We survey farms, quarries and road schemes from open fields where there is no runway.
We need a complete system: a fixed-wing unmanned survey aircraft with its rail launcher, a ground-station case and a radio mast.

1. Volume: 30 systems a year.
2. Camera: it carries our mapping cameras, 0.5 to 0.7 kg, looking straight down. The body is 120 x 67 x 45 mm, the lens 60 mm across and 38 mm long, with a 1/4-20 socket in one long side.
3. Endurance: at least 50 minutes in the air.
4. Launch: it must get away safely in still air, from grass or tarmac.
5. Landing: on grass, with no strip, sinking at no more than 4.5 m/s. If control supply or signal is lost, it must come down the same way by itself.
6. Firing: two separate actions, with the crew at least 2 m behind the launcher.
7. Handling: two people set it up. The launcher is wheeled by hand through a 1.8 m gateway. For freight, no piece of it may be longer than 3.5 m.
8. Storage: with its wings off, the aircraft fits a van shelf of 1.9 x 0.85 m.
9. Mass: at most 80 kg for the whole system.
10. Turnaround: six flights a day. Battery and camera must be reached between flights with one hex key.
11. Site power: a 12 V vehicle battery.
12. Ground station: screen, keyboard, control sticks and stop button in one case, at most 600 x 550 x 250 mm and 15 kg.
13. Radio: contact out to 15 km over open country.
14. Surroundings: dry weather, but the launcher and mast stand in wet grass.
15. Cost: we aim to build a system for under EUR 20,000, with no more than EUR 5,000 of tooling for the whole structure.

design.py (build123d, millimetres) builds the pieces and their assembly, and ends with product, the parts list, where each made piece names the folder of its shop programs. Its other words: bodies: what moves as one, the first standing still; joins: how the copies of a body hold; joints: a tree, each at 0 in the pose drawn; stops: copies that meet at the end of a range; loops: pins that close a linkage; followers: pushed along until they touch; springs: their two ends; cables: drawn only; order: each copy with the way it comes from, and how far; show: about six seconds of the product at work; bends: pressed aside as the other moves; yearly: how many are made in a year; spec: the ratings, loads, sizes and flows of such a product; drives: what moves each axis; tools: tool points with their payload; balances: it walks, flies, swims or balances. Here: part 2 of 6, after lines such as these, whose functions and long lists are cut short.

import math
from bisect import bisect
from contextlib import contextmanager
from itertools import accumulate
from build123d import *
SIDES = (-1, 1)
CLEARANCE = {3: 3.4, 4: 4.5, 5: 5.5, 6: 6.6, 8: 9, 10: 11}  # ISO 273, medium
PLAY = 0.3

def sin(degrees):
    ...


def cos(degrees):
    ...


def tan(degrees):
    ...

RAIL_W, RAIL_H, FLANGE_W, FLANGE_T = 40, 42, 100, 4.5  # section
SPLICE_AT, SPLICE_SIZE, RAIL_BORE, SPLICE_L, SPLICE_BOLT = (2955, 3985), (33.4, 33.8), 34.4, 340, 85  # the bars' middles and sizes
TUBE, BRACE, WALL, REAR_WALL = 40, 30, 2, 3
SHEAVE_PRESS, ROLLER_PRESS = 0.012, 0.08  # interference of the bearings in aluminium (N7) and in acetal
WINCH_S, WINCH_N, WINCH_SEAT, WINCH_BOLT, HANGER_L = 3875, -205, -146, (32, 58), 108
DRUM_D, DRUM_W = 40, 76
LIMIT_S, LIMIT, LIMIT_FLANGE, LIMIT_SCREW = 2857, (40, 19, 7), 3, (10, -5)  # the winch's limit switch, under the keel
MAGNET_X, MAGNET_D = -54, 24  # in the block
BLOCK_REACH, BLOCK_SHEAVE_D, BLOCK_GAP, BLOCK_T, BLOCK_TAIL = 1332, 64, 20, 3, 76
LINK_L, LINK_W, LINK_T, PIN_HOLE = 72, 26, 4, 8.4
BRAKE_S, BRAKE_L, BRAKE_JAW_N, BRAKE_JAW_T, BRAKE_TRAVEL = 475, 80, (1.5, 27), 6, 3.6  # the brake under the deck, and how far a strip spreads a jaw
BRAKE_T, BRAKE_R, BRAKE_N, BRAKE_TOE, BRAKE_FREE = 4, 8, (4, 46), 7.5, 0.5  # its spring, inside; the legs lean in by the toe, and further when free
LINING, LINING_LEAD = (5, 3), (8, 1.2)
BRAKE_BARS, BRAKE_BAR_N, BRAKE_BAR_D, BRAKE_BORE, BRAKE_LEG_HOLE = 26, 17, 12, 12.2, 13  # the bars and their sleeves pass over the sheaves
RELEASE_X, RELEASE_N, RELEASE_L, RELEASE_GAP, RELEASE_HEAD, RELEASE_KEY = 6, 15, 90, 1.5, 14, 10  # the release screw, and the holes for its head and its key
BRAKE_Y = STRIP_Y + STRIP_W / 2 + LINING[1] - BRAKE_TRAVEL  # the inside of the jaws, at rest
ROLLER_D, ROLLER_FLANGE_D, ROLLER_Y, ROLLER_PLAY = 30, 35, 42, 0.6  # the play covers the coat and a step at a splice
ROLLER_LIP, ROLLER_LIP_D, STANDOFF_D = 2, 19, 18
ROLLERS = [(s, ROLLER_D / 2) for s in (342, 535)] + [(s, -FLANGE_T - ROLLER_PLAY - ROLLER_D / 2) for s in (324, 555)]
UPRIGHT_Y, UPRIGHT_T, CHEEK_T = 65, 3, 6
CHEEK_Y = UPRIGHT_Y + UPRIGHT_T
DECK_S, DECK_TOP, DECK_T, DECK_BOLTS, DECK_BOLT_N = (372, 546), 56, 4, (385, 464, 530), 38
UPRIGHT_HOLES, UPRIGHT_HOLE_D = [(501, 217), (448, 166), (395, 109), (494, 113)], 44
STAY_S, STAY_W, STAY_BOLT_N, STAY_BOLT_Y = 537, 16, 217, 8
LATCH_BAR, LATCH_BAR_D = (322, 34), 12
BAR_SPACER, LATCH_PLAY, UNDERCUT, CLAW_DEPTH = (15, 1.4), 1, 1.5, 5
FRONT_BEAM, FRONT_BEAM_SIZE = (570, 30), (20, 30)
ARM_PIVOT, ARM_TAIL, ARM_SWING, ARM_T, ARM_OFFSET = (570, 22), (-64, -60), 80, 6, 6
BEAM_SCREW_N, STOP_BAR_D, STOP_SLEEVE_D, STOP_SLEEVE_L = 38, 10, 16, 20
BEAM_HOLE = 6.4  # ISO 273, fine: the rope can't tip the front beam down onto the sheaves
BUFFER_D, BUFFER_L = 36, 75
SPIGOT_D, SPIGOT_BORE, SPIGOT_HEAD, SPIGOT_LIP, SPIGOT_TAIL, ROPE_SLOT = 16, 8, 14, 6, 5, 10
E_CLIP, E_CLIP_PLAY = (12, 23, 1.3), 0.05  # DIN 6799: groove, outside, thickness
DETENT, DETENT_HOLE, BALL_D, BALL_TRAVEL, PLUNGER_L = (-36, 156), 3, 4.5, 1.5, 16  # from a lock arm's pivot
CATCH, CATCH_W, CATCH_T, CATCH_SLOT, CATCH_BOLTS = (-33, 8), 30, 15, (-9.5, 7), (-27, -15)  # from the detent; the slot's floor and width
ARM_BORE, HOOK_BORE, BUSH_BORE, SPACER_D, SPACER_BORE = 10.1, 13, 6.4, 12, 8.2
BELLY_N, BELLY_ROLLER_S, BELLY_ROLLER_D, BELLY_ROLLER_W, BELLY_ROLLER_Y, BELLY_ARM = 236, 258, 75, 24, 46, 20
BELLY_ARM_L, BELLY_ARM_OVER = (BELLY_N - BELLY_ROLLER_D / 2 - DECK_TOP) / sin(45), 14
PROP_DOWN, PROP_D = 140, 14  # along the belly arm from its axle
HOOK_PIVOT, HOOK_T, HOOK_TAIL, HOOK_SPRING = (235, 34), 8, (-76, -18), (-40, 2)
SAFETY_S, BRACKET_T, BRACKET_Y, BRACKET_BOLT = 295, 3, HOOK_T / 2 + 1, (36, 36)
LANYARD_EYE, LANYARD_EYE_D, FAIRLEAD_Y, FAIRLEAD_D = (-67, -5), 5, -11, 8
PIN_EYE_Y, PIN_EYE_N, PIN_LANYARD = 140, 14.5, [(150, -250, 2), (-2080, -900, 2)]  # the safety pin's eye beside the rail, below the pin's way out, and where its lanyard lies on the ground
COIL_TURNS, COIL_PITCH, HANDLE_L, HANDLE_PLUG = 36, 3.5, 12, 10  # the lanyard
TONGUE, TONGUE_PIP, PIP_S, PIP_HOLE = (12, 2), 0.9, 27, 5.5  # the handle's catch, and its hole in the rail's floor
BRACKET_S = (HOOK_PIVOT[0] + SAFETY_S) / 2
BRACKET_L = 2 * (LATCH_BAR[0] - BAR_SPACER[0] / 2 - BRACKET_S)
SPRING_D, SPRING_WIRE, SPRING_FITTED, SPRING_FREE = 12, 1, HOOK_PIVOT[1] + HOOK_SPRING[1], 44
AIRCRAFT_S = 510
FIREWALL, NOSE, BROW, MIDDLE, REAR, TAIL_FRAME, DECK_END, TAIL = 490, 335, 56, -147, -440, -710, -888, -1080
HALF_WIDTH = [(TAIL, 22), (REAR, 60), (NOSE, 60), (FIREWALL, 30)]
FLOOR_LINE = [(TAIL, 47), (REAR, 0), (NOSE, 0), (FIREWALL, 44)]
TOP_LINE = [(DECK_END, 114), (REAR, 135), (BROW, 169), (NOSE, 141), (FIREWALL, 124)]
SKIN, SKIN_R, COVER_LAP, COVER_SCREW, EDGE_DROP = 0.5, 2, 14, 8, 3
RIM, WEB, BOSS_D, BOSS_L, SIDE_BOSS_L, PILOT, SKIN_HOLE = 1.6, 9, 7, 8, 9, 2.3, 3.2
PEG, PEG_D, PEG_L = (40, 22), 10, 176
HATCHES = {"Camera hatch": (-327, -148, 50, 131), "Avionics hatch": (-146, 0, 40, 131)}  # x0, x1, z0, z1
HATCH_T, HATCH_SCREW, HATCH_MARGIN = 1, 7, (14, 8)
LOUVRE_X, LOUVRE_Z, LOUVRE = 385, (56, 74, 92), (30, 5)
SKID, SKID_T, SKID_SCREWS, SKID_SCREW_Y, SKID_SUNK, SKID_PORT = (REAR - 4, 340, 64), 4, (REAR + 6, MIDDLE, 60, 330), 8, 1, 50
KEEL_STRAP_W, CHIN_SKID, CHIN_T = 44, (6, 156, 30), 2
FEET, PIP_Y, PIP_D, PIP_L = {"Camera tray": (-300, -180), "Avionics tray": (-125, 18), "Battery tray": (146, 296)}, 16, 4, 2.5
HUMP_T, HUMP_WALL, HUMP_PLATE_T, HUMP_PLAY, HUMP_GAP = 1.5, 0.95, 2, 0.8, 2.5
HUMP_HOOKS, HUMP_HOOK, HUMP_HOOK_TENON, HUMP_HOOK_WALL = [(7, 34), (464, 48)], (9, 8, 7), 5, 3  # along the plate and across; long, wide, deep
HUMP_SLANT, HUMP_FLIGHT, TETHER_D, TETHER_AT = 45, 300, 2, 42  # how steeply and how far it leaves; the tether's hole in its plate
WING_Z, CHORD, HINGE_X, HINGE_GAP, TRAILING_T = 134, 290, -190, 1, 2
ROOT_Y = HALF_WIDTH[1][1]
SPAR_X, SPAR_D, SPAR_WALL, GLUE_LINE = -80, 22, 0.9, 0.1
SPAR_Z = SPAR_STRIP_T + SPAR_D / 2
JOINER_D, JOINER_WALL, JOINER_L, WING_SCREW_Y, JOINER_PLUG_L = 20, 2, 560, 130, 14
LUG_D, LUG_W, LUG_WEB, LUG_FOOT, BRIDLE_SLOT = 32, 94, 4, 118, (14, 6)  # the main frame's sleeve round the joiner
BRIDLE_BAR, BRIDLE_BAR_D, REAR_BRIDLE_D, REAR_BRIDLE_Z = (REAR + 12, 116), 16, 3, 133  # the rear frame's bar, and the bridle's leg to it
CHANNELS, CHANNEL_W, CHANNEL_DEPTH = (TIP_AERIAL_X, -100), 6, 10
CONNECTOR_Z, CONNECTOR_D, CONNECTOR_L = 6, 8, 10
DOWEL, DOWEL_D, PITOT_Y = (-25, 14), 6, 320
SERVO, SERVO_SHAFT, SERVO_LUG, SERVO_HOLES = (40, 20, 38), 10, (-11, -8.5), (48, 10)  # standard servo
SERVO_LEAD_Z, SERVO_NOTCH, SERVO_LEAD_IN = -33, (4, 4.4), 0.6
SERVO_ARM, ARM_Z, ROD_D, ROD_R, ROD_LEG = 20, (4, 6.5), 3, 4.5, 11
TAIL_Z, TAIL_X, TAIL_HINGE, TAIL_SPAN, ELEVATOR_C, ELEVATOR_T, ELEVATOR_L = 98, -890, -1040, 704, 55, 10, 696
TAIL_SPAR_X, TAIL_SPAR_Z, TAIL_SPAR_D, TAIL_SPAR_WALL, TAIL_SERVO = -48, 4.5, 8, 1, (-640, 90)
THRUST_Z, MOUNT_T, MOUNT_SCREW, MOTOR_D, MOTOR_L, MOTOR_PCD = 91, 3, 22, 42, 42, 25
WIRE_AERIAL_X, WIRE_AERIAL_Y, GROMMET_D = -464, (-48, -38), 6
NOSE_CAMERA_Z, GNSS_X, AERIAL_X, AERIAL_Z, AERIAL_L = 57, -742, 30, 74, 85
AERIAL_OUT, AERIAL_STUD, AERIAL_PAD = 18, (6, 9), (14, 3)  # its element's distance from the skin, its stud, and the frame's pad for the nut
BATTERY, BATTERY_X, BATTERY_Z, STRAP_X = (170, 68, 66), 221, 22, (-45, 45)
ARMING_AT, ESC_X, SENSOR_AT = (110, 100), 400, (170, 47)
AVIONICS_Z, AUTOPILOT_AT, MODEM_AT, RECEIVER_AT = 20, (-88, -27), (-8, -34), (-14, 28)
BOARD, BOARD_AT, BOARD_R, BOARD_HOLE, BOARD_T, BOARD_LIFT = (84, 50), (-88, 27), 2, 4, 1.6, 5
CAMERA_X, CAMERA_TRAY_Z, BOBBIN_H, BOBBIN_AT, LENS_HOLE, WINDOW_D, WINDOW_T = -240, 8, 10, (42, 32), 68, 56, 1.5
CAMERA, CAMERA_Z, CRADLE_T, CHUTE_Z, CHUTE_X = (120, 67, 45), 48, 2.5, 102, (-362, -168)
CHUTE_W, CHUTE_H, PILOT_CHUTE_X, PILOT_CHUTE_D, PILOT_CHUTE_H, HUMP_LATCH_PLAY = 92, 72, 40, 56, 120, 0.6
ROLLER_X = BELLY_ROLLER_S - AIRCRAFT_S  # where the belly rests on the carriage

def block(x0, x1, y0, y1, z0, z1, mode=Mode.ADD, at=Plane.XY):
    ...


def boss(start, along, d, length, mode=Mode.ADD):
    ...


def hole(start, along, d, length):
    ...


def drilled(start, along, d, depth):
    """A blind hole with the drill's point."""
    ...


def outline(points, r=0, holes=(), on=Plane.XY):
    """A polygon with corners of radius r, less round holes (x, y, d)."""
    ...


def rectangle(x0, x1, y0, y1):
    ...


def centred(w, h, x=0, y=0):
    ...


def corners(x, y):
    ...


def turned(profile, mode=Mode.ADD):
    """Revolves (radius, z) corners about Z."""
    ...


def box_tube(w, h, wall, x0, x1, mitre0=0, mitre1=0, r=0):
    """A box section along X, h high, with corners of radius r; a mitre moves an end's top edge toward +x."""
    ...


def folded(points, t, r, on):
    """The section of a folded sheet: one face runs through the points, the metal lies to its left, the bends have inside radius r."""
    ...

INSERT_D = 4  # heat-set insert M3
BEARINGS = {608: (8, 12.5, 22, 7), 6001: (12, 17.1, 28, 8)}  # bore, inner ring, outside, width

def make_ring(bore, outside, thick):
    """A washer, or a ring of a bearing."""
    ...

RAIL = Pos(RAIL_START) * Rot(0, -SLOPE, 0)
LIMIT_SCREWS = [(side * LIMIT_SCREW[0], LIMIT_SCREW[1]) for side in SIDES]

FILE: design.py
def make_winch():
    """Frame, motor, gear case and contactor box, about the drum's axis Y."""
    seat, inner = WINCH_SEAT - WINCH_N, DRUM_W / 2 + 1
    with BuildPart() as winch:
        for side in SIDES:
            extrude(outline([(-46, seat), (-46, 0), (-30, -44), (30, -44), (46, 0), (46, seat)], 6, on=Plane.XZ.offset(-side * inner)), -side * 32)
            hole((0, side * inner, 0), (0, side, 0), 20.1, 12)
        for z in (44, -36):
            boss((26, -inner, z), (0, 1, 0), 8, 2 * inner)
        boss((0, -71, 0), (0, -1, 0), 70, 92)
        boss((0, -163, 0), (0, -1, 0), 73, 10)
        boss((0, 71, 0), (0, 1, 0), 96, 48)
        boss((0, 119, 0), (0, 1, 0), 34, 26)
        extrude(outline(rectangle(-34, 36, -92, -42), 8, on=Plane.XZ.offset(60)), 84)
        for x in (-18, 18):
            boss((x, -144, -66), (0, -1, 0), 12, 10)
        for x in SIDES:
            boss((x * 30, -150, 0), (x, 0, 0), 12, 16)
        for s, y in corners(*WINCH_BOLT):
            hole((s, y, seat), (0, 0, -1), 8, 18)
    return winch.part


def make_winch_drum():
    r, half = DRUM_D / 2, DRUM_W / 2
    profile = [(0, half + 12), (10, half + 12), (10, half), (34, half), (34, half - 3), (r, half - 3)]
    with BuildPart() as drum:
        turned(profile + [(x, -z) for x, z in profile[::-1]])
    return drum.part


def make_block_cheek():
    with BuildPart() as cheek:
        with BuildSketch():
            Circle(BLOCK_SHEAVE_D / 2 + 10)
            with Locations((-BLOCK_TAIL / 2, 0)):
                SlotCenterToCenter(BLOCK_TAIL, 30)
            with Locations((0, 0), (-BLOCK_TAIL, 0)):
                Circle(PIN_HOLE / 2, mode=Mode.SUBTRACT)
        extrude(amount=BLOCK_T)
        hole((MAGNET_X, 0, 0), (0, 0, 1), CLEARANCE[4], BLOCK_T)
    return cheek.part


def make_block_magnet():
    return make_ring(CLEARANCE[4], MAGNET_D, BLOCK_GAP)


def make_limit_switch():
    """Hangs under z = 0; its lead leaves along +X."""
    long, wide, high = LIMIT
    with BuildPart() as switch:
        extrude(outline(centred(long, wide), 2, [(*p, SKIN_HOLE) for p in LIMIT_SCREWS]), -LIMIT_FLANGE)
        extrude(outline(rectangle(-long / 2, long / 2, 0, wide / 2), 2), -high)
    return switch.part


def make_block_spacer():
    return make_ring(SPACER_BORE, SPACER_D, BLOCK_GAP)


def make_link_spacer():
    return make_ring(SPACER_BORE, SPACER_D, (TUBE - BLOCK_GAP) / 2 - BLOCK_T)


def make_link():
    """A pair joins each thimble to the rear leg or to the block."""
    with BuildPart() as link:
        with BuildSketch():
            with Locations((LINK_L / 2, 0)):
                SlotCenterToCenter(LINK_L, LINK_W)
            with Locations((0, 0), (LINK_L, 0)):
                Circle(PIN_HOLE / 2, mode=Mode.SUBTRACT)
        extrude(amount=LINK_T)
    return link.part


def make_battery_clip():
    with BuildPart() as clip:
        extrude(outline([(-9, 0), (-5, -34), (-7, -58), (0, -66), (7, -58), (5, -34), (13, -2), (8, 0), (0, -24), (-3, 0)], on=Plane.XZ), 6, both=True)
        boss((-6, 0, 0), (0, 0, -1), 11, 22)
        hole((-6, 0, 0), (0, 0, -1), 6.2, 20)  # the lead is crimped in here
    return clip.part


# ---- Carriage and latch

FINGER = (AIRCRAFT_S + PEG[0] + PEG_D / 2 + PLAY - ARM_PIVOT[0], BELLY_N + PEG[1] - ARM_PIVOT[1])  # of a lock arm, from its pivot
ARM_NECK = (FINGER[0] - 22, FINGER[1] - 12)
ARM_BACK = (Vector(ARM_NECK) - Vector(ARM_TAIL)).normalized().rotate(Axis.Z, 90)  # the normal of the arm's rear edge, which meets the stop at both ends of its swing
STOP_BAR = Vector(ARM_PIVOT) + ARM_BACK.rotate(Axis.Z, -ARM_SWING / 2) * ((ARM_BACK.dot(Vector(ARM_TAIL)) + STOP_SLEEVE_D / 2) / cos(ARM_SWING / 2))
PROP_AT = (BELLY_ROLLER_S + PROP_DOWN * cos(45), BELLY_N - BELLY_ROLLER_D / 2 - PROP_DOWN * sin(45))
CATCH_AT, ARM_FACE = Vector(ARM_PIVOT) + Vector(DETENT), CHEEK_T + ARM_OFFSET  # the arm's inner face, from the upright
BALL_SUNK = (BALL_D - math.sqrt(BALL_D ** 2 - DETENT_HOLE ** 2)) / 2
BRAKE_BARS_AT = [(BRAKE_S + side * BRAKE_BARS, BRAKE_BAR_N) for side in SIDES]


def make_cheek():
    holes = [*((*p, CLEARANCE[6]) for p in [LATCH_BAR, *((s, DECK_BOLT_N) for s in DECK_BOLTS), *BRAKE_BARS_AT]),
             *((*p, BEAM_HOLE) for p in [ARM_PIVOT, (FRONT_BEAM[0], BEAM_SCREW_N)]),
             *((*p, PIN_HOLE) for p in ROLLERS), (BRAKE_S + RELEASE_X, RELEASE_N, RELEASE_KEY)]
    with BuildPart() as cheek:
        extrude(outline([(310, -34), (566, -34), (582, -14), (582, 48), (310, 48)], 4, holes), CHEEK_T)
    return cheek.part


def make_upright():
    s, n = AIRCRAFT_S + PEG[0], BELLY_N + PEG[1]
    holes = [*((*p, UPRIGHT_HOLE_D) for p in UPRIGHT_HOLES), *((x, DECK_BOLT_N, CLEARANCE[6]) for x in DECK_BOLTS), (STAY_S, STAY_BOLT_N, CLEARANCE[5]),
             (*PROP_AT, CLEARANCE[6]), (STOP_BAR.X, STOP_BAR.Y, STOP_BAR_D + PLAY), *((CATCH_AT.X + x, CATCH_AT.Y, CLEARANCE[4]) for x in CATCH_BOLTS)]
    with BuildPart() as upright:
        extrude(outline([(342, 28), (546, 28), (s + 12, n - 20), (s + 12, n + 14), (s - 20, n + 14), (s - 30, n - 2), (477, n - 2), (347, 133)], 4, holes), UPRIGHT_T)
        with BuildSketch():  # the fork that pushes the launch peg, open to the front
            with Locations((s + 15 - PEG_D / 2, n + PLAY / 2)):
                SlotOverall(30, PEG_D + PLAY)
            with Locations((s + 14, n + PLAY / 2)):  # its flared mouth
                Rectangle(PEG_D + 4, PEG_D + 4, rotation=45)
        extrude(amount=UPRIGHT_T, mode=Mode.SUBTRACT)
    return upright.part


def make_carriage_deck():
    with BuildPart() as deck:
        extrude(folded([(UPRIGHT_Y, 28), (UPRIGHT_Y, DECK_TOP), (-UPRIGHT_Y, DECK_TOP), (-UPRIGHT_Y, 28)], DECK_T, DECK_T + 1, Plane.YZ.offset(DECK_S[0])), DECK_S[1] - DECK_S[0])
        for s in DECK_BOLTS:
            hole((s, -UPRIGHT_Y, DECK_BOLT_N), (0, 1, 0), CLEARANCE[6], 2 * UPRIGHT_Y)
        hole((STAY_S, STAY_BOLT_Y, DECK_TOP), (0, 0, -1), CLEARANCE[5], DECK_T)
        hole((474, 0, DECK_TOP), (0, 0, -1), 76, DECK_T)
    return deck.part


def make_carriage_stay():
    with BuildPart() as stay:
        extrude(folded([(-UPRIGHT_Y, STAY_BOLT_N + 10), (-UPRIGHT_Y, STAY_BOLT_N - 20), (STAY_BOLT_Y - 24, DECK_TOP), (STAY_BOLT_Y + 10, DECK_TOP)], DECK_T, DECK_T + 1, Plane.YZ), STAY_W / 2, both=True)
        hole((0, -UPRIGHT_Y, STAY_BOLT_N), (0, 1, 0), CLEARANCE[5], DECK_T)
        hole((0, STAY_BOLT_Y, DECK_TOP), (0, 0, 1), CLEARANCE[5], DECK_T)
    return stay.part


def make_front_beam():
    deep, high = FRONT_BEAM_SIZE
    with BuildPart() as beam:
        Box(deep, 2 * CHEEK_Y, high)
        hole((-deep / 2, 0, 0), (1, 0, 0), SPIGOT_D, deep)
        for side in SIDES:
            for n in (ARM_PIVOT[1], BEAM_SCREW_N):
                drilled((0, side * CHEEK_Y, n - FRONT_BEAM[1]), (0, -side, 0), 6, 21)  # M6
    return beam.part


def cross_bar(d, half):
    with BuildPart() as bar:
        boss((0, 0, -half), (0, 0, 1), d, 2 * half)
        for side in SIDES:
            drilled((0, 0, side * half), (0, 0, -side), 6, 18)  # M6
    return bar.part


def make_latch_bar():
    return cross_bar(LATCH_BAR_D, CHEEK_Y)


def make_bar_spacer():
    """Keeps the latch's roller in the middle of its bar."""
    d, wall = BAR_SPACER
    return make_ring(d - 2 * wall, d, CHEEK_Y - BEARINGS[6001][3] / 2 - GLUE_LINE)


def make_prop_bar():
    """Passes through the belly arm, and takes its moment off the deck."""
    return cross_bar(PROP_D, UPRIGHT_Y)


def make_stop_bar():
    with BuildPart() as bar:
        Cylinder(STOP_BAR_D / 2, 2 * (CHEEK_Y + STOP_SLEEVE_L))
    return bar.part


def make_stop_sleeve():
    return make_ring(STOP_BAR_D + GLUE_LINE, STOP_SLEEVE_D, STOP_SLEEVE_L)


def make_buffer():
    return make_ring(SPIGOT_D, BUFFER_D, BUFFER_L - SPIGOT_HEAD)


def make_buffer_spigot():
    """The rope runs through it, and bends back over its round lip past the sheaves. It slides in the front beam, whose rear face lies at z = 0."""
    r, bore, groove, top = SPIGOT_D / 2 - 0.1, SPIGOT_BORE / 2, -E_CLIP[2] - E_CLIP_PLAY, FRONT_BEAM_SIZE[0] + BUFFER_L
    with BuildPart() as spigot:
        with BuildSketch(Plane.XZ) as section:
            Polygon((bore, -SPIGOT_TAIL), (r - 0.5, -SPIGOT_TAIL), (r, 0.5 - SPIGOT_TAIL), (r, groove), (E_CLIP[0] / 2, groove), (E_CLIP[0] / 2, 0), (r, 0),
                    (r, top - SPIGOT_HEAD), (BUFFER_D / 2, top - SPIGOT_HEAD), (BUFFER_D / 2, top), (bore, top), align=None)
            fillet(section.vertices().group_by(Axis.Y)[-1], SPIGOT_LIP)
        revolve(axis=Axis.Z)
    return spigot.part


def make_carriage_roller():
    """Bored for a 608 bearing; the lip keeps the roller from running off outward, and the flange inward."""
    tread, seat, lip = FLANGE_W / 2 + ROLLER_PLAY - ROLLER_Y, (BEARINGS[608][2] - ROLLER_PRESS) / 2, ROLLER_LIP_D / 2
    with BuildPart() as roller:
        turned([(lip, 0), (ROLLER_D / 2 - 0.5, 0), (ROLLER_D / 2, 0.5), (ROLLER_D / 2, tread), (ROLLER_FLANGE_D / 2, tread + 0.5),
                (ROLLER_FLANGE_D / 2, tread + 3), (seat + 0.5, tread + 3), (seat, tread + 2.5), (seat, ROLLER_LIP), (lip, ROLLER_LIP)])
    return roller.part


STANDOFF_L = CHEEK_Y - ROLLER_Y - ROLLER_LIP - BEARINGS[608][3]


def make_roller_standoff():
    nose, base = SPACER_D / 2, STANDOFF_D / 2
    with BuildPart() as standoff:
        turned([(SPACER_BORE / 2, 0), (nose, 0), (nose, 1), (base, 4), (base, STANDOFF_L), (SPACER_BORE / 2, STANDOFF_L)])
    return standoff.part


def brake_leg_y(n):
    return BRAKE_Y + BRAKE_JAW_T + (n - BRAKE_N[0]) * tan(BRAKE_TOE)


def make_brake_spring():
    """A clamp of hardened plate, whose tips bear on the jaws just behind the linings: with 300 N at rest, and with 3300 N, at 720 MPa, on the strips."""
    line = [(side * brake_leg_y(n), n) for side in SIDES for n in BRAKE_N[::-side]]
    with BuildPart() as spring:
        extrude(folded(line, BRAKE_T, BRAKE_R, Plane.YZ), BRAKE_L / 2, both=True)
        for side in SIDES:
            out = Vector(0, side * cos(BRAKE_TOE), -sin(BRAKE_TOE))
            for x, n, d in [*((k * BRAKE_BARS, BRAKE_BAR_N, BRAKE_LEG_HOLE) for k in SIDES), *[(RELEASE_X, RELEASE_N, RELEASE_HEAD)] * (side < 0)]:
                middle = Vector(x, side * (brake_leg_y(n) + BRAKE_T / 2), n)
                hole(middle - out * BRAKE_T, out, d, 2 * BRAKE_T)
    return spring.part


def make_brake_jaw():
    """It slides on two bars, which take its drag. After a shot the winch slackens the elastic; then the release screw in the right jaw
    pushes the left one away, and the carriage is wheeled back."""
    holes = [*((side * BRAKE_BARS, BRAKE_BAR_N, BRAKE_BORE) for side in SIDES), (RELEASE_X, RELEASE_N, 8)]  # M8
    with BuildPart() as jaw:
        extrude(outline(rectangle(-BRAKE_L / 2, BRAKE_L / 2, *BRAKE_JAW_N), 1.5, holes), BRAKE_JAW_T)
    return jaw.part


def make_brake_lining():
    """On its back at z = 0, with a lead-in at each end."""
    (high, thick), (run, drop), half = LINING, LINING_LEAD, BRAKE_L / 2
    with BuildPart() as lining:
        extrude(outline([(-half, 0), (half, 0), (half, thick - drop), (half - run, thick), (run - half, thick), (-half, thick - drop)], on=Plane.XZ), high / 2, both=True)
    return lining.part


def make_brake_bar():
    return cross_bar(BRAKE_BAR_D, CHEEK_Y)


def make_brake_sleeve():
    """The jaws rest on it, just wider than the strips' tips."""
    d, wall = BAR_SPACER
    return make_ring(d - 2 * wall, d, 2 * BRAKE_Y)


def make_belly_arm():
    with BuildPart() as arm:
        box_tube(BELLY_ARM, BELLY_ARM, WALL, -BELLY_ARM_OVER, BELLY_ARM_L, 0, 45)
        hole((0, -BELLY_ARM / 2, 0), (0, 1, 0), CLEARANCE[6], BELLY_ARM)
        hole((PROP_DOWN, -BELLY_ARM / 2, 0), (0, 1, 0), PROP_D + 0.1, BELLY_ARM)
    return arm.part


def make_belly_sleeve():
    shoulder = BELLY_ROLLER_Y - BELLY_ROLLER_W / 2 - BELLY_ARM / 2 - PLAY
    end = shoulder + BELLY_ROLLER_W + 2 * PLAY
    with BuildPart() as sleeve:
        turned([(BUSH_BORE / 2, 0), (7, 0), (7, shoulder), (4.95, shoulder), (4.95, end - 0.3), (4.65, end), (BUSH_BORE / 2, end)])
    return sleeve.part


def make_belly_tyre():
    with BuildPart() as tyre:
        revolve(outline(rectangle(14, BELLY_ROLLER_D / 2, -BELLY_ROLLER_W / 2, BELLY_ROLLER_W / 2), 4, on=Plane.XZ), Axis.Z)
    return tyre.part


def make_belly_hub():
    with BuildPart() as hub:
        turned(rectangle(5, 14, -BELLY_ROLLER_W / 2, BELLY_ROLLER_W / 2))
    return hub.part


def make_lock_arm():
    """About its pivot; the finger stands in front of the launch peg."""
    x, y = FINGER
    with BuildPart() as arm:
        with BuildSketch():
            add(outline([(x, y + 9), (x, y - 10), ARM_NECK, ARM_TAIL, (-46, -66), (22, -10), (22, 20), (4, 27), (-24, 34), (x + 2, y - 40), (x + 11, y - 14), (x + 11, y + 9)], 3))
            add(outline([(-41, -42), (-19, -20), (-36, -2)], 3), mode=Mode.SUBTRACT)
            Circle(ARM_BORE / 2, mode=Mode.SUBTRACT)
        extrude(amount=ARM_T)
        hole((*DETENT, 0), (0, 0, 1), DETENT_HOLE, ARM_T)
    return arm.part


def make_arm_bush():
    end = ARM_OFFSET + ARM_T + PLAY
    with BuildPart() as bush:
        turned([(BUSH_BORE / 2, 0), (9, 0), (9, ARM_OFFSET), (5, ARM_OFFSET), (5, end - 0.3), (4.7, end), (BUSH_BORE / 2, end)])
    return bush.part


def make_arm_catch():
    """A fork round the lock arm, outward along Y from the upright. Its plunger holds the arm's finger with 43 N: the two bear
    more than twice the static thrust, and let go at 1.1 g of braking."""
    (back, front), (floor, wide), lead = CATCH, CATCH_SLOT, 1.5
    inner = ARM_FACE - PLAY
    slot = [(front, inner - lead), (front - 2 * lead, inner), (floor, inner), (floor, inner + wide), (front - 2 * lead, inner + wide), (front, inner + wide + lead)]
    with BuildPart() as catch:
        extrude(outline([(back, 0), (front, 0), *slot, (front, CATCH_W), (back, CATCH_W)], 1), CATCH_T)
        for x in CATCH_BOLTS:
            hole((x, 0, CATCH_T / 2), (0, 1, 0), CLEARANCE[4], CATCH_W)
        hole((0, CATCH_W, CATCH_T / 2), (0, -1, 0), 8, CATCH_W - inner - wide / 2)  # M8
    return catch.part


def make_plunger():
    with BuildPart() as plunger:
        boss((0, 0, 0), (0, 0, 1), 8, PLUNGER_L)
        hole((0, 0, 0), (0, 0, 1), BALL_D + 0.1, BALL_D + 0.5)
        block(-4, 4, -0.6, 0.6, PLUNGER_L - 1.5, PLUNGER_L, Mode.SUBTRACT)
    return plunger.part


def make_plunger_ball():
    with BuildPart() as ball:
        Sphere(BALL_D / 2)
    return ball.part


def make_latch_bracket():
    with BuildPart() as bracket:
        extrude(folded([(0, HOOK_PIVOT[1] + 14), (0, 0), (BRACKET_BOLT[1] + 6, 0)], BRACKET_T, BRACKET_T, Plane.YZ), BRACKET_L / 2, both=True)
        for side in SIDES:
            hole((side * (SAFETY_S - BRACKET_S), 0, HOOK_PIVOT[1]), (0, 1, 0), 8.3, BRACKET_T)
            hole((side * BRACKET_BOLT[0], BRACKET_BOLT[1] - BRACKET_Y, 0), (0, 0, 1), CLEARANCE[6], BRACKET_T)
    return bracket.part


def make_eye_bracket():
    """Lies on the right latch bracket, under its screws. Its eye turns the safety pin's lanyard, and holds the drawn pin clear of the carriage."""
    half, eye, out = BRACKET_BOLT[0] + 10, SAFETY_S - BRACKET_S, -PIN_EYE_Y
    with BuildPart() as bracket:
        extrude(folded([(out, PIN_EYE_N + 6.5 - BRACKET_T), (out, 0), (-26, 0)], BRACKET_T, BRACKET_T, Plane.YZ), half, both=True)
        extrude(outline([(eye - 14, out - 1), (eye + 8, out - 1), (eye + 8, -60), (half, -50), (half, -26), (-half, -26), (-half, -46), (eye - 14, out + 12)]), 60, both=True, mode=Mode.INTERSECT)
        for side in SIDES:
            hole((side * BRACKET_BOLT[0], -BRACKET_BOLT[1], 0), (0, 0, 1), CLEARANCE[6], BRACKET_T)
        hole((eye, out, PIN_EYE_N - BRACKET_T), (0, 1, 0), FAIRLEAD_D + GLUE_LINE, BRACKET_T)
    return bracket.part


def make_hook():
    """About its pivot, which lies in the line of the pull. The claw is undercut, so the roller's load keeps it shut; 90 N on the lanyard open it."""
    roller, (seat_x, seat_y) = BEARINGS[6001][2] / 2, HOOK_SPRING
    claw, throat, heel = LATCH_BAR[0] - HOOK_PIVOT[0] + roller + LATCH_PLAY, roller + LATCH_PLAY, -HOOK_PIVOT[1]
    points = [HOOK_TAIL, (-68, HOOK_TAIL[1] + 2), (seat_x - 12, seat_y), (seat_x - 2, seat_y), (seat_x - 2, seat_y - 5), (seat_x + 2, seat_y - 5), (seat_x + 2, seat_y), (seat_x + 12, seat_y),
              (-12, -14), (22, -14), (28, heel), (36, heel), (42, -13), (66, -12), (71, 0), (76, throat),
              (claw + throat * tan(UNDERCUT), throat), (claw - CLAW_DEPTH * tan(UNDERCUT), -CLAW_DEPTH), (claw + 5, -CLAW_DEPTH), (claw + 18, 14), (claw + 18, 22), (claw, 29),
              (66, 28), (20, 16), (-28, 25), (-44, 22), (HOOK_TAIL[0], -2)]
    with BuildPart() as hook:
        extrude(outline(points, 0, [(0, 0, HOOK_BORE), (SAFETY_S - HOOK_PIVOT[0], 0, 8.5), (*LANYARD_EYE, LANYARD_EYE_D)]), HOOK_T)
    return hook.part


def make_hook_bush():
    """Clamped between the brackets; the hook turns on it."""
    return make_ring(SPACER_BORE, HOOK_BORE - 0.2, 2 * BRACKET_Y)


def make_fairlead():
    r = FAIRLEAD_D / 2
    with BuildPart() as bush:
        turned([(3.4, -6), (r, -6), (r, 0), (r + 1.5, 0), (r + 1.5, 1.5), (3.4, 1.5), (2.2, 0), (2.2, -4)])
    return bush.part


def make_lanyard_handle():
    """It is stowed by its plug in the rail's rear end, at z = 0, where a ramped pip on a springy tongue holds it; the cord is knotted in its hollow."""
    plug, (wide, thick) = RAIL_BORE - 0.4, TONGUE
    with BuildPart() as handle:
        extrude(outline(centred(RAIL_W, RAIL_W), 4), HANDLE_L)
        chamfer(handle.edges().group_by(Axis.Z)[0], 2)  # a grip for the fingertips
        extrude(outline(centred(plug, plug), 3), -HANDLE_PLUG)
        chamfer(handle.edges().group_by(Axis.Z)[0], 1)
        extrude(outline(centred(plug - 5, plug - 5), 2, on=Plane.XY.offset(3 - HANDLE_PLUG)), HANDLE_L + HANDLE_PLUG, mode=Mode.SUBTRACT)
        hole((0, 0, -HANDLE_PLUG), (0, 0, 1), 4, 3)
        block(-wide / 2, wide / 2, plug / 2 - thick, plug / 2, -PIP_S - PIP_HOLE, 0)
        add(Solid.make_cone(PIP_HOLE / 2, PIP_HOLE / 2 - TONGUE_PIP / tan(35), TONGUE_PIP, Plane((0, plug / 2, -PIP_S), z_dir=(0, 1, 0))))
    return handle.part


def make_hook_spring():
    return make_ring(SPRING_D - 2 * SPRING_WIRE, SPRING_D, SPRING_FITTED)


def make_safety_pin():
    with BuildPart() as pin:
        turned([(0, -25), (3.4, -25), (4, -24), (4, 0), (7, 0), (7, 6), (10, 12), (10, 18), (4, 18), (4, 21), (0, 21)])
    return pin.part


# ---- Fuselage: folded skins bonded and screwed to printed frames, all drawn about the aircraft's datum

AIRCRAFT = RAIL * Pos(AIRCRAFT_S, 0, BELLY_N)


def along(line, x):
    """The value of a broken line at x, carried on past its ends."""
    k = min(max(bisect([p[0] for p in line], x), 1), len(line) - 1)
    (x0, v0), (x1, v1) = line[k - 1], line[k]
    return v0 + (v1 - v0) * (x - x0) / (x1 - x0)


def lean(line, x):
    return math.degrees(math.atan(along(line, x + 0.5) - along(line, x - 0.5)))


def half_at(x):
    return along(HALF_WIDTH, x)


def floor_at(x):
    return along(FLOOR_LINE, x)


def top_at(x):
    return along(TOP_LINE, x)


def on_side(x, z, side, out=0.0):
    """A plane on the outside of the side skin, its normal outward."""
    normal = Vector(-sin(lean(HALF_WIDTH, x)), side * cos(lean(HALF_WIDTH, x)), 0)
    return Plane(Vector(x, side * half_at(x), z) + normal * out, (0, 0, 1), normal)


def under_cover(x):
    return (x, top_at(x) - COVER_SCREW)


def hatch_screws(name):
    x0, x1, z0, z1 = HATCHES[name]
    return rectangle(x0 + HATCH_SCREW, x1 - HATCH_SCREW, z0 + HATCH_SCREW, z1 - HATCH_SCREW)


def seam(x):
    return [(x, floor_at(x) + 16), (x, 72)]


CAMERA_SCREWS, AVIONICS_SCREWS = hatch_screws("Camera hatch"), hatch_screws("Avionics hatch")
EARS = {  # strips that run on from a frame's rim along the side skins: where each starts, and its screws
    "Nose frame": [[seam(NOSE + 5)[0], seam(368)[0]], [under_cover(x) for x in (NOSE + 5, 374, 392)]],
    "Main frame": [[under_cover(x) for x in (BROW + 8, 100)]],
    "Tail frame": [[seam(TAIL_FRAME)[0], *((x, floor_at(x) + 10) for x in (-660, -556))]],
}
SIDE_SCREWS = {  # (x, z) on both sides, by the piece that they go into
    "Firewall": [(FIREWALL - 9, 62), under_cover(FIREWALL - 9)],
    "Nose frame": [*seam(NOSE - 5), *seam(NOSE + 5), under_cover(NOSE - 5), under_cover(NOSE + 5)],
    "Battery tray": [*((x, BATTERY_Z - 4) for x in (140, 250, 295)), (152, 58), (295, 48)],
    "Main frame": [(62, 14), (62, 62), under_cover(BROW + 8), AVIONICS_SCREWS[2]],
    "Avionics tray": [(-120, AVIONICS_Z - 4), (-6, AVIONICS_Z - 4), AVIONICS_SCREWS[1]],
    "Middle frame": [(MIDDLE, 16), *CAMERA_SCREWS[1:3], AVIONICS_SCREWS[0], AVIONICS_SCREWS[3]],
    "Parachute tray": [CAMERA_SCREWS[3], (-405, 118)],
    "Camera tray": [(-305, 12), (ROLLER_X, 12), (-178, 12), CAMERA_SCREWS[0]],
    "Rear frame": [*seam(REAR - 5), *seam(REAR + 5), under_cover(REAR - 5), (REAR + 5, 120)],
    "Tail frame": [*seam(TAIL_FRAME), under_cover(TAIL_FRAME)],
    "Tail saddle": [(-900, 70), (-1025, 58), (-1025, 84)],
}
for owner, strips in EARS.items():
    SIDE_SCREWS[owner] += [at for strip in strips for at in strip[1:]]
INSERTS = [*((*p, -1) for p in CAMERA_SCREWS), *((*under_cover(x), side) for x in (BROW + 8, 100, NOSE - 5) for side in SIDES)]  # camera hatch and battery lid come off for every flight
ALL_SIDE_SCREWS = [p for points in SIDE_SCREWS.values() for p in points]
HUMP_LEAN = lean(TOP_LINE, 0)
HUMP_L = (BROW - REAR) / cos(HUMP_LEAN)
HUMP_PLANE = Plane((REAR, 0, top_at(REAR) + SKIN), (cos(HUMP_LEAN), 0, sin(HUMP_LEAN)), (-sin(HUMP_LEAN), 0, cos(HUMP_LEAN)))  # the top of the hump's plate
HUMP_WAY = Vector(-cos(HUMP_SLANT), 0, sin(HUMP_SLANT))  # it leaves up and back
BELLY_HOLES = [*((x, side * SKID_SCREW_Y, SKIN_HOLE) for x in SKID_SCREWS for side in SIDES),
               *((x, side * PIP_Y, PIP_D + 0.4) for x in sum(FEET.values(), SKID_SCREWS) for side in SIDES)]
LATCH_ALONG = -REAR / cos(HUMP_LEAN)
LATCH_SERVO = Plane(HUMP_PLANE.from_local_coords((LATCH_ALONG, 0, HUMP_LATCH_PLAY - ARM_Z[0])), (0, 1, 0), HUMP_PLANE.z_dir)
TAIL_SERVO_PLANE = Plane((TAIL_SERVO[0], sum(ARM_Z) / 2, TAIL_SERVO[1]), (1, 0, 0), (0, -1, 0))
SERVO_SCREWS = [(SERVO_SHAFT - SERVO[0] / 2 + x, y) for x, y in corners(SERVO_HOLES[0] / 2, SERVO_HOLES[1] / 2)]
WING_HOLES = [(SPAR_X, SPAR_Z, JOINER_D + 0.3), (*DOWEL, DOWEL_D + 0.1), *((x, CONNECTOR_Z, CONNECTOR_D + GLUE_LINE) for x in CHANNELS)]


def trough(x0, x1, line, way, out):
    """A sheet folded to a tapering channel: its web follows the line, its sides stand up (way 1) or hang down (-1); out moves it outward."""
    a, b = x0 - 20, x1 + 20
    taper, slope, middle = lean(HALF_WIDTH, (x0 + x1) / 2), lean(line, (x0 + x1) / 2), (x0 + x1) / 2
    for inset, mode in ((-out, Mode.ADD), (SKIN - out, Mode.SUBTRACT)):
        half = [half_at(middle) + (x - middle) * tan(taper) - inset / cos(taper) for x in (a, b)]
        web = [along(line, middle) + (x - middle) * tan(slope) + way * inset / cos(slope) for x in (a, b)]
        with BuildPart() as solid:
            extrude(outline([(a, -half[0]), (b, -half[1]), (b, half[1]), (a, half[0])]), 400, both=True)
            extrude(outline([(a, web[0]), (b, web[1]), (b, 70 + 200 * way), (a, 70 + 200 * way)], on=Plane.XZ), 100, both=True, mode=Mode.INTERSECT)
            folds = [e for e in solid.edges() if abs(e.center().X - middle) < 1 and abs(e.center().Z - sum(web) / 2) < 1]
            fillet(folds, SKIN_R + SKIN * (mode == Mode.ADD))
        add(solid.part, mode=mode)

def skin_holes(x0, x1, sides=SIDES):
    for x, z in ALL_SIDE_SCREWS:
        for side in sides if x0 < x < x1 else ():
            face = on_side(x, z, side, 2)
            hole(face.origin, -face.z_dir, SKIN_HOLE, 4)


def lower_skin(x0, x1, edge, side=0):
    """Both sides and the floor, or one side's half of them."""
    trough(x0, x1, FLOOR_LINE, 1, 0)
    extrude(outline([(x0, -10), (x1, -10), *edge], on=Plane.XZ), 100, both=True, mode=Mode.INTERSECT)
    if side:
        split(bisect_by=Plane.XZ, keep=Keep.TOP if side < 0 else Keep.BOTTOM)  # a seam along the keel
    skin_holes(x0, x1, (side,) if side else SIDES)


def cover(x0, x1):
    trough(x0, x1, TOP_LINE, -1, SKIN)
    extrude(outline([(x0, top_at(x0) - COVER_LAP), (x1, top_at(x1) - COVER_LAP), (x1, 200), (x0, 200)], on=Plane.XZ), 100, both=True, mode=Mode.INTERSECT)
    skin_holes(x0, x1)


def covered(x):
    return (x, top_at(x) - EDGE_DROP)


def hump_seat():
    block(0, HUMP_L, -70, 70, -HUMP_PLATE_T, 30, Mode.SUBTRACT, HUMP_PLANE)


def make_right_centre_skin(side=-1):
    with BuildPart() as skin:
        lower_skin(REAR, NOSE, [covered(NOSE), covered(BROW), (BROW, top_at(BROW)), (REAR, top_at(REAR))], side)
        hump_seat()
        for x, z, d in [(*PEG, PEG_D + 0.2), *((x, WING_Z + z, d + 0.2 * (x in CHANNELS)) for x, z, d in WING_HOLES)]:
            hole((x, 0, z), (0, side, 0), d, ROOT_Y)
        hole((CAMERA_X, 0, 0), (0, 0, 1), WINDOW_D, SKIN)
        for x, y, d in BELLY_HOLES:
            hole((x, y, 0), (0, 0, 1), d, SKIN)
        if side > 0:
            extrude(outline(centred(22, 11, *ARMING_AT), 1, on=Plane.XZ), -ROOT_Y, mode=Mode.SUBTRACT)
        else:
            hole((AERIAL_X, -ROOT_Y, AERIAL_Z), (0, 1, 0), CLEARANCE[AERIAL_STUD[0]], SKIN)
            for x0, x1, z0, z1 in HATCHES.values():
                opening = rectangle(x0 + HATCH_MARGIN[0], x1 - HATCH_MARGIN[0], z0 + HATCH_MARGIN[1], z1 - HATCH_MARGIN[1] - 6)
                extrude(outline(opening, 8, on=Plane.XZ), ROOT_Y, mode=Mode.SUBTRACT)
    return skin.part


def make_left_centre_skin():
    return make_right_centre_skin(1)


def make_right_cowl(side=-1):
    with BuildPart() as cowl:
        lower_skin(NOSE + PLAY, FIREWALL, [covered(FIREWALL), covered(NOSE + PLAY)], side)
        with BuildSketch(*[on_side(LOUVRE_X, z, side) for z in LOUVRE_Z]):
            SlotOverall(*LOUVRE, rotation=90)
        extrude(amount=2, both=True, mode=Mode.SUBTRACT)
    return cowl.part


def make_left_cowl():
    return make_right_cowl(1)


def make_tail_cone():
    with BuildPart() as cone:
        lower_skin(TAIL, REAR, [covered(REAR), covered(DECK_END), (DECK_END, TAIL_Z), (TAIL_HINGE + 6, TAIL_Z), (TAIL, TAIL_Z - 19)])
    return cone.part


def make_nose_top():
    with BuildPart() as top:
        cover(NOSE, FIREWALL)
    return top.part


def make_battery_lid():
    with BuildPart() as lid:
        cover(BROW + 1, NOSE - 0.5)
    return lid.part


def make_tail_deck():
    with BuildPart() as deck:
        cover(DECK_END, REAR)
        normal = Vector(0, 0, 1).rotate(Axis.Y, -lean(TOP_LINE, GNSS_X))
        for x, y, d in [(GNSS_X, 0, 10), *((WIRE_AERIAL_X, y, GROMMET_D) for y in WIRE_AERIAL_Y)]:  # the satellite receiver's lead, the two wire aerials
            hole(Vector(x, y, top_at(x)) - normal, normal, d, 3)
    return deck.part


def hatch(name):
    with BuildPart() as lid:
        extrude(outline(rectangle(*HATCHES[name]), 3, [(*p, SKIN_HOLE) for p in hatch_screws(name)]), HATCH_T)
    return lid.part


def make_camera_hatch():
    return hatch("Camera hatch")


def make_avionics_hatch():
    return hatch("Avionics hatch")


def make_keel_strap():
    """Bonded over the whole seam of the centre skins."""
    with BuildPart() as strap:
        extrude(outline(rectangle(SKID[0] + 1, NOSE + 3, -KEEL_STRAP_W / 2, KEEL_STRAP_W / 2), 3, BELLY_HOLES), SKIN)
        boss((CAMERA_X, 0, 0), (0, 0, 1), SKID[2], SKIN)
        hole((CAMERA_X, 0, 0), (0, 0, 1), SKID_PORT, SKIN)
    return strap.part


def make_belly_skid():
    """The aircraft lands on it, on turf. It is as wide as the carriage's rollers allow, spreads the blow over frames and trays, and guards
    the camera's window. It is only screwed on, to be renewed, and the screws' heads lie below its face."""
    with BuildPart() as skid:
        extrude(outline(rectangle(SKID[0], SKID[1], -SKID[2] / 2, SKID[2] / 2), 6, [*BELLY_HOLES, (CAMERA_X, 0, SKID_PORT)]), SKID_T)
        with Locations(*[Plane((x, side * SKID_SCREW_Y, 0), z_dir=(0, 0, -1)) for x in SKID_SCREWS for side in SIDES]):
            CounterSinkHole(SKIN_HOLE / 2, 1.12 * 3 + SKID_SUNK, SKID_T, 90)
    return skid.part


def make_chin_skid():
    """The butt strap of the cowls."""
    with BuildPart() as skid:
        extrude(outline(rectangle(*CHIN_SKID[:2], -CHIN_SKID[2] / 2, CHIN_SKID[2] / 2), 3), CHIN_T)
    return skid.part


def make_camera_window():
    with BuildPart() as window:
        boss((0, 0, 0), (0, 0, 1), WINDOW_D + 12, WINDOW_T)
    return window.part


def room(x0, x1, inset=0.0, roof=None, drop=0.0):
    """The inside of the skins between two stations, less inset all round."""
    sections = []
    for x in [x0, *(k for k in (REAR, BROW, NOSE) if x0 < k < x1), x1]:
        y, z0, z1, c = half_at(x) - SKIN * 1.03 - inset, floor_at(x) + SKIN * 1.04 + inset, (roof or top_at(x)) - inset - drop, 3
        sections.append(Wire.make_polygon([(x, c - y, z0), (x, y - c, z0), (x, y, z0 + c), (x, y, z1 - c), (x, y - c, z1), (x, c - y, z1), (x, -y, z1 - c), (x, -y, z0 + c)]))
    return Solid.make_loft(sections, ruled=True)


def hoop(x0, x1, web, drop=0.0):
    """A frame: a rim that the skins lie on, and a web at one station; under the hump's plate its top is thicker by drop."""
    add(room(x0, x1))
    add(room(x0, web - 1, RIM, drop=drop), mode=Mode.SUBTRACT)
    add(room(web + 1, x1, RIM, drop=drop), mode=Mode.SUBTRACT)
    add(room(web - 1, web + 1, WEB), mode=Mode.SUBTRACT)


def screw_bosses(name):
    for strip in EARS.get(name, []):
        for side in SIDES:
            faces = [on_side(*at, side, -SKIN - 0.1) for at in strip]
            for a, b in zip(faces, faces[1:]):
                run = b.origin - a.origin
                block(0, run.length, -3, 3, -2, 0, at=Plane(a.origin, run, b.z_dir))
    for x, z in SIDE_SCREWS[name]:
        for side in SIDES:
            face = on_side(x, z, side, -SKIN - 0.1)
            boss(face.origin, -face.z_dir, BOSS_D, SIDE_BOSS_L)
            d, depth = (INSERT_D, SIDE_BOSS_L - 2.5) if (x, z, side) in INSERTS else (PILOT, SIDE_BOSS_L)  # an insert's hole is blind
            hole(face.origin + face.z_dir, -face.z_dir, d, depth + 1)


def pips(x):
    """Two tapered pips that find their holes in skin and strap, and so place a frame or tray before its screws go in."""
    for side in SIDES:
        add(Solid.make_cone(PIP_D / 2, PIP_D / 2 - 0.5, PIP_L, Plane((x, side * PIP_Y, 1), z_dir=(0, 0, -1))))


def skid_boss(x):
    pips(x)
    for side in SIDES:
        boss((x, side * SKID_SCREW_Y, 1), (0, 0, 1), 2 * INSERT_D, BOSS_L)
        hole((x, side * SKID_SCREW_Y, 0), (0, 0, 1), INSERT_D, BOSS_L - 1)


def servo_seat(plane):
    """Two pads under a servo's lugs, and room between them for its case."""
    middle = SERVO_SHAFT - SERVO[0] / 2
    for side in SIDES:
        block(middle + side * (SERVO[0] / 2 + PLAY), middle + side * 28, -SERVO[1] / 2, SERVO[1] / 2, SERVO_LUG[0] - BOSS_L, SERVO_LUG[0], at=plane)
    block(middle - SERVO[0] / 2 - PLAY, middle + SERVO[0] / 2 + PLAY, -SERVO[1] / 2, SERVO[1] / 2, -SERVO[2], 0, Mode.SUBTRACT, plane)
    for x, y in SERVO_SCREWS:
        hole(plane.from_local_coords((x, y, SERVO_LUG[0])), -plane.z_dir, PILOT, BOSS_L)


def servo_window(plane):
    """A seat in a closed frame: play all round the case, a lead-in, and a notch that lets the lead through."""
    servo_seat(plane)
    middle, (notch, wide) = SERVO_SHAFT - SERVO[0] / 2, SERVO_NOTCH
    mouth, throat = (outline(centred(SERVO[0] + 2 * out, SERVO[1] + 2 * out, middle), on=plane.offset(SERVO_LUG[0] - down)) for out, down in ((PLAY + SERVO_LEAD_IN, 0), (PLAY, SERVO_LEAD_IN)))
    loft([mouth, throat], mode=Mode.SUBTRACT)
    extrude(throat, -BOSS_L, mode=Mode.SUBTRACT)
    block(SERVO_SHAFT, SERVO_SHAFT + notch, -wide / 2, wide / 2, SERVO_LUG[0] - BOSS_L, SERVO_LUG[0], Mode.SUBTRACT, plane)


def hook_tongue(play=0.0):
    """From z = 0 it slants down and forward."""
    long, wide, deep = HUMP_HOOK
    return extrude(outline(centred(long + 2 * play, wide + 2 * play)), (deep + 2 * play) / sin(HUMP_SLANT), dir=-HUMP_WAY, mode=Mode.PRIVATE)


def hook_sockets(station, y):
    """A pair of lugs with slanting sockets for the hump's hooks."""
    (long, wide, deep), wall = HUMP_HOOK, HUMP_HOOK_WALL
    for side in SIDES:
        top = HUMP_PLANE.location * Pos(station, side * y, -HUMP_PLATE_T)
        block(-long / 2 - wall, long / 2 + deep / tan(HUMP_SLANT) + wall, -wide / 2 - wall, wide / 2 + wall, -2 * deep, 0, at=Plane(top))
        add(top * hook_tongue(PLAY), mode=Mode.SUBTRACT)


def make_firewall():
    with BuildPart() as frame:
        add(room(FIREWALL - 18, FIREWALL))
        add(room(FIREWALL - 18, FIREWALL - 3, RIM), mode=Mode.SUBTRACT)
        screw_bosses("Firewall")
        for y, z in corners(MOUNT_SCREW, MOUNT_SCREW - 2):
            boss((FIREWALL, y, THRUST_Z + z), (-1, 0, 0), BOSS_D, 7)
            hole((FIREWALL, y, THRUST_Z + z), (-1, 0, 0), PILOT, 7)
        hole((FIREWALL, 0, THRUST_Z), (-1, 0, 0), 38, 3)
        hole((FIREWALL, 0, NOSE_CAMERA_Z), (-1, 0, 0), 14.2, 3)
    return frame.part


def make_nose_frame():
    with BuildPart() as frame:
        hoop(NOSE - 10, NOSE + 10, NOSE - 2)
        screw_bosses("Nose frame")
        skid_boss(SKID_SCREWS[3])
    return frame.part


def make_main_frame():
    """Carries the launch peg, the wing joiner, the incidence dowel, the side aerial, and the hump's latch servo and front hooks."""
    inner = ROOT_Y - SKIN
    with BuildPart() as frame:
        hoop(30, 70, PEG[0], HUMP_PLATE_T)
        for side in SIDES:
            block(MIDDLE + 13, 31, side * inner, side * (inner - 2), 117, 165)
            (x0, z0), (x1, z1) = EARS["Main frame"][0]  # a gusset under the ear
            extrude(outline([(x0, z0 + 2), (x0, 120), (x1 + 6, z1 - 6), (x1 + 6, z1 + 2)], on=Plane.XZ.offset(-side * (inner - 1.5))), 1.4, both=True)
        block(-inner + 1, inner - 1, -31, 14, SERVO_LUG[0] - 2.5, SERVO_LUG[0], at=LATCH_SERVO)
        servo_window(LATCH_SERVO)
        hook_sockets(*HUMP_HOOKS[1])
        boss((AERIAL_X, -inner, AERIAL_Z), (0, 1, 0), *AERIAL_PAD)
        hole((AERIAL_X, -inner, AERIAL_Z), (0, 1, 0), CLEARANCE[AERIAL_STUD[0]], AERIAL_PAD[1])
        boss((PEG[0], -inner, PEG[1]), (0, 1, 0), PEG_D + 6, 2 * inner)
        boss((SPAR_X, -inner, WING_Z + SPAR_Z), (0, 1, 0), JOINER_D + 3, 2 * inner)
        for side in SIDES:
            boss((DOWEL[0], side * inner, WING_Z + DOWEL[1]), (0, -side, 0), DOWEL_D + 5, BOSS_L)
            for x in CHANNELS:
                boss((x, side * inner, WING_Z + CONNECTOR_Z), (0, -side, 0), CONNECTOR_D + 3.5, BOSS_L)
        for x, z, d in [(*PEG, PEG_D + 0.2), *((x, WING_Z + z, d) for x, z, d in WING_HOLES)]:
            hole((x, -ROOT_Y, z), (0, 1, 0), d, 2 * ROOT_Y)
        screw_bosses("Main frame")
        skid_boss(SKID_SCREWS[2])
        hump_seat()
        # A thick sleeve takes the joiner's lift and the parachute's bridle; a web leads them into the cheeks, which are bonded to the skins
        axis = WING_Z + SPAR_Z
        boss((SPAR_X, -LUG_W / 2, axis), (0, 1, 0), LUG_D, LUG_W)
        block(SPAR_X - LUG_WEB / 2, SPAR_X + LUG_WEB / 2, -inner, inner, LUG_FOOT, axis)
        block(SPAR_X - LUG_WEB, SPAR_X + LUG_WEB, -BRIDLE_SLOT[0] / 2, BRIDLE_SLOT[0] / 2, axis - LUG_D / 2 - BRIDLE_SLOT[1], axis - LUG_D / 2 + 0.5, Mode.SUBTRACT)
        hole((SPAR_X, -ROOT_Y, axis), (0, 1, 0), WING_HOLES[0][2], 2 * ROOT_Y)
    return frame.part


def make_middle_frame():
    inner = ROOT_Y - SKIN
    with BuildPart() as frame:
        hoop(MIDDLE - 11, MIDDLE + 10, MIDDLE, HUMP_PLATE_T)
        for side in SIDES:  # ledges for the parachute's tray
            block(MIDDLE - 20, MIDDLE, side * inner, side * (inner - 7), CHUTE_Z - RIM - 4, CHUTE_Z - RIM)
        screw_bosses("Middle frame")
        skid_boss(SKID_SCREWS[1])
        hump_seat()
    return frame.part


def make_parachute_tray():
    """Lifts out after four screws, and the camera after it."""
    inner, rear, front = ROOT_Y - SKIN, REAR + 24, MIDDLE - 12
    with BuildPart() as tray:
        block(rear, front, -inner, inner, CHUTE_Z - RIM, 131)
        for x0, x1 in ((rear + RIM, CHUTE_X[0] - 1 - RIM), (CHUTE_X[0] - 1, front - RIM)):  # the wall between takes the pack's launch load
            block(x0, x1, RIM - inner, inner - RIM, CHUTE_Z, 131, Mode.SUBTRACT)
        for x in (-390, -320, -255, -190):
            for side in SIDES:
                hole((x, side * 27, CHUTE_Z), (0, 0, -1), 40, RIM)
        screw_bosses("Parachute tray")
    return tray.part


def make_rear_frame():
    """Its cross bar takes the rear leg of the parachute's bridle, which holds the tail up, so that the aircraft lands on its skid."""
    inner = ROOT_Y - SKIN - 0.1
    with BuildPart() as frame:
        hoop(REAR - 10, REAR + 10, REAR + 2, HUMP_PLATE_T)
        boss((BRIDLE_BAR[0], -inner, BRIDLE_BAR[1]), (0, 1, 0), BRIDLE_BAR_D, 2 * inner)
        hook_sockets(*HUMP_HOOKS[0])
        screw_bosses("Rear frame")
        skid_boss(SKID_SCREWS[0])
        hump_seat()
    return frame.part


def make_tail_frame():
    x, z = TAIL_SERVO
    y = TAIL_SERVO_PLANE.origin.Y - SERVO_LUG[0]
    with BuildPart() as frame:
        hoop(TAIL_FRAME - 8, TAIL_FRAME + 8, TAIL_FRAME)
        block(TAIL_FRAME - 1, x + 18, y, y + 3, z - 15, z + 15)
        extrude(outline([(TAIL_FRAME - 1, y + 1), (x - 42, y + 1), (TAIL_FRAME + 6, half_at(TAIL_FRAME) - 2), (TAIL_FRAME - 1, half_at(TAIL_FRAME) - 2)], on=Plane.XY.offset(z + 12)), 3)
        block(TAIL_FRAME - 1, TAIL_FRAME + 1, y, half_at(TAIL_FRAME) - 2, z - 12, z + 15)
        servo_window(TAIL_SERVO_PLANE)
        screw_bosses("Tail frame")
    return frame.part


def make_tail_saddle():
    x0, x1 = TAIL_HINGE + 8, DECK_END - 4
    with BuildPart() as saddle:
        add(room(x0, x1, 0, TAIL_Z))
        add(room(x0, x1, RIM, TAIL_Z), mode=Mode.SUBTRACT)
        block(x0 + 16, x1 - 16, -40, 40, 0, TAIL_Z - 14, Mode.SUBTRACT)
        screw_bosses("Tail saddle")
    return saddle.part


def tray_floor(name, x0, x1, top):
    """A floor between two side rails, on four feet over the skid; posts reach up to the screws that lie higher."""
    inner = ROOT_Y - SKIN
    block(x0, x1, -inner, inner, top - 2, top)
    for side in SIDES:
        block(x0, x1, side * inner, side * (inner - 2), max(top - 9, 4), top + 8)
        for x, z in SIDE_SCREWS[name]:
            if z > top + 8:
                block(x - 5, x + 5, side * inner, side * (inner - 3), top, z + 4)
    for x in FEET[name]:
        pips(x)
        for side in SIDES:
            boss((x, side * PIP_Y, SKIN), (0, 0, 1), BOSS_D, top - 1 - SKIN)
    screw_bosses(name)


def make_battery_tray():
    long, wide, _ = BATTERY
    with BuildPart() as tray:
        tray_floor("Battery tray", BATTERY_X - long / 2 - 8, BATTERY_X + long / 2 + 8, BATTERY_Z)
        block(BATTERY_X - long / 2 - 4, BATTERY_X - long / 2, -wide / 2, wide / 2, BATTERY_Z, BATTERY_Z + 26)  # takes the launch load
        block(BATTERY_X + long / 2 + 1, BATTERY_X + long / 2 + 3, -wide / 2, wide / 2, BATTERY_Z, BATTERY_Z + 12)
        for x in STRAP_X:
            for side in SIDES:
                block(BATTERY_X + x - 11, BATTERY_X + x + 11, side * wide / 2, side * (wide / 2 + 2.5), BATTERY_Z - 2, BATTERY_Z, Mode.SUBTRACT)
        hole((BATTERY_X, 0, BATTERY_Z), (0, 0, -1), 52, 2)
    return tray.part


BOARD_PLUGS = {"elevator": (-30, -17), "left aileron": (-23, -17), "right aileron": (-12.5, -17), "hump latch": (-5.5, -17), "throttle": (1.5, -17), "autopilot": (18, -19), "supply": (35, 4)}
BOARD_HOLES = corners(BOARD[0] / 2 - BOARD_HOLE, BOARD[1] / 2 - BOARD_HOLE)


def make_avionics_tray():
    with BuildPart() as tray:
        tray_floor("Avionics tray", MIDDLE + 12, 28, AVIONICS_Z)
        for x, y in BOARD_HOLES:
            top = (BOARD_AT[0] + x, BOARD_AT[1] + y, AVIONICS_Z + BOARD_LIFT)
            boss(top, (0, 0, -1), BOSS_D, SIDE_BOSS_L)
            hole(top, (0, 0, -1), PILOT, SIDE_BOSS_L)
        for x, y in (BOARD_AT, AUTOPILOT_AT):
            hole((x, y, AVIONICS_Z), (0, 0, -1), 38, 2)
    return tray.part
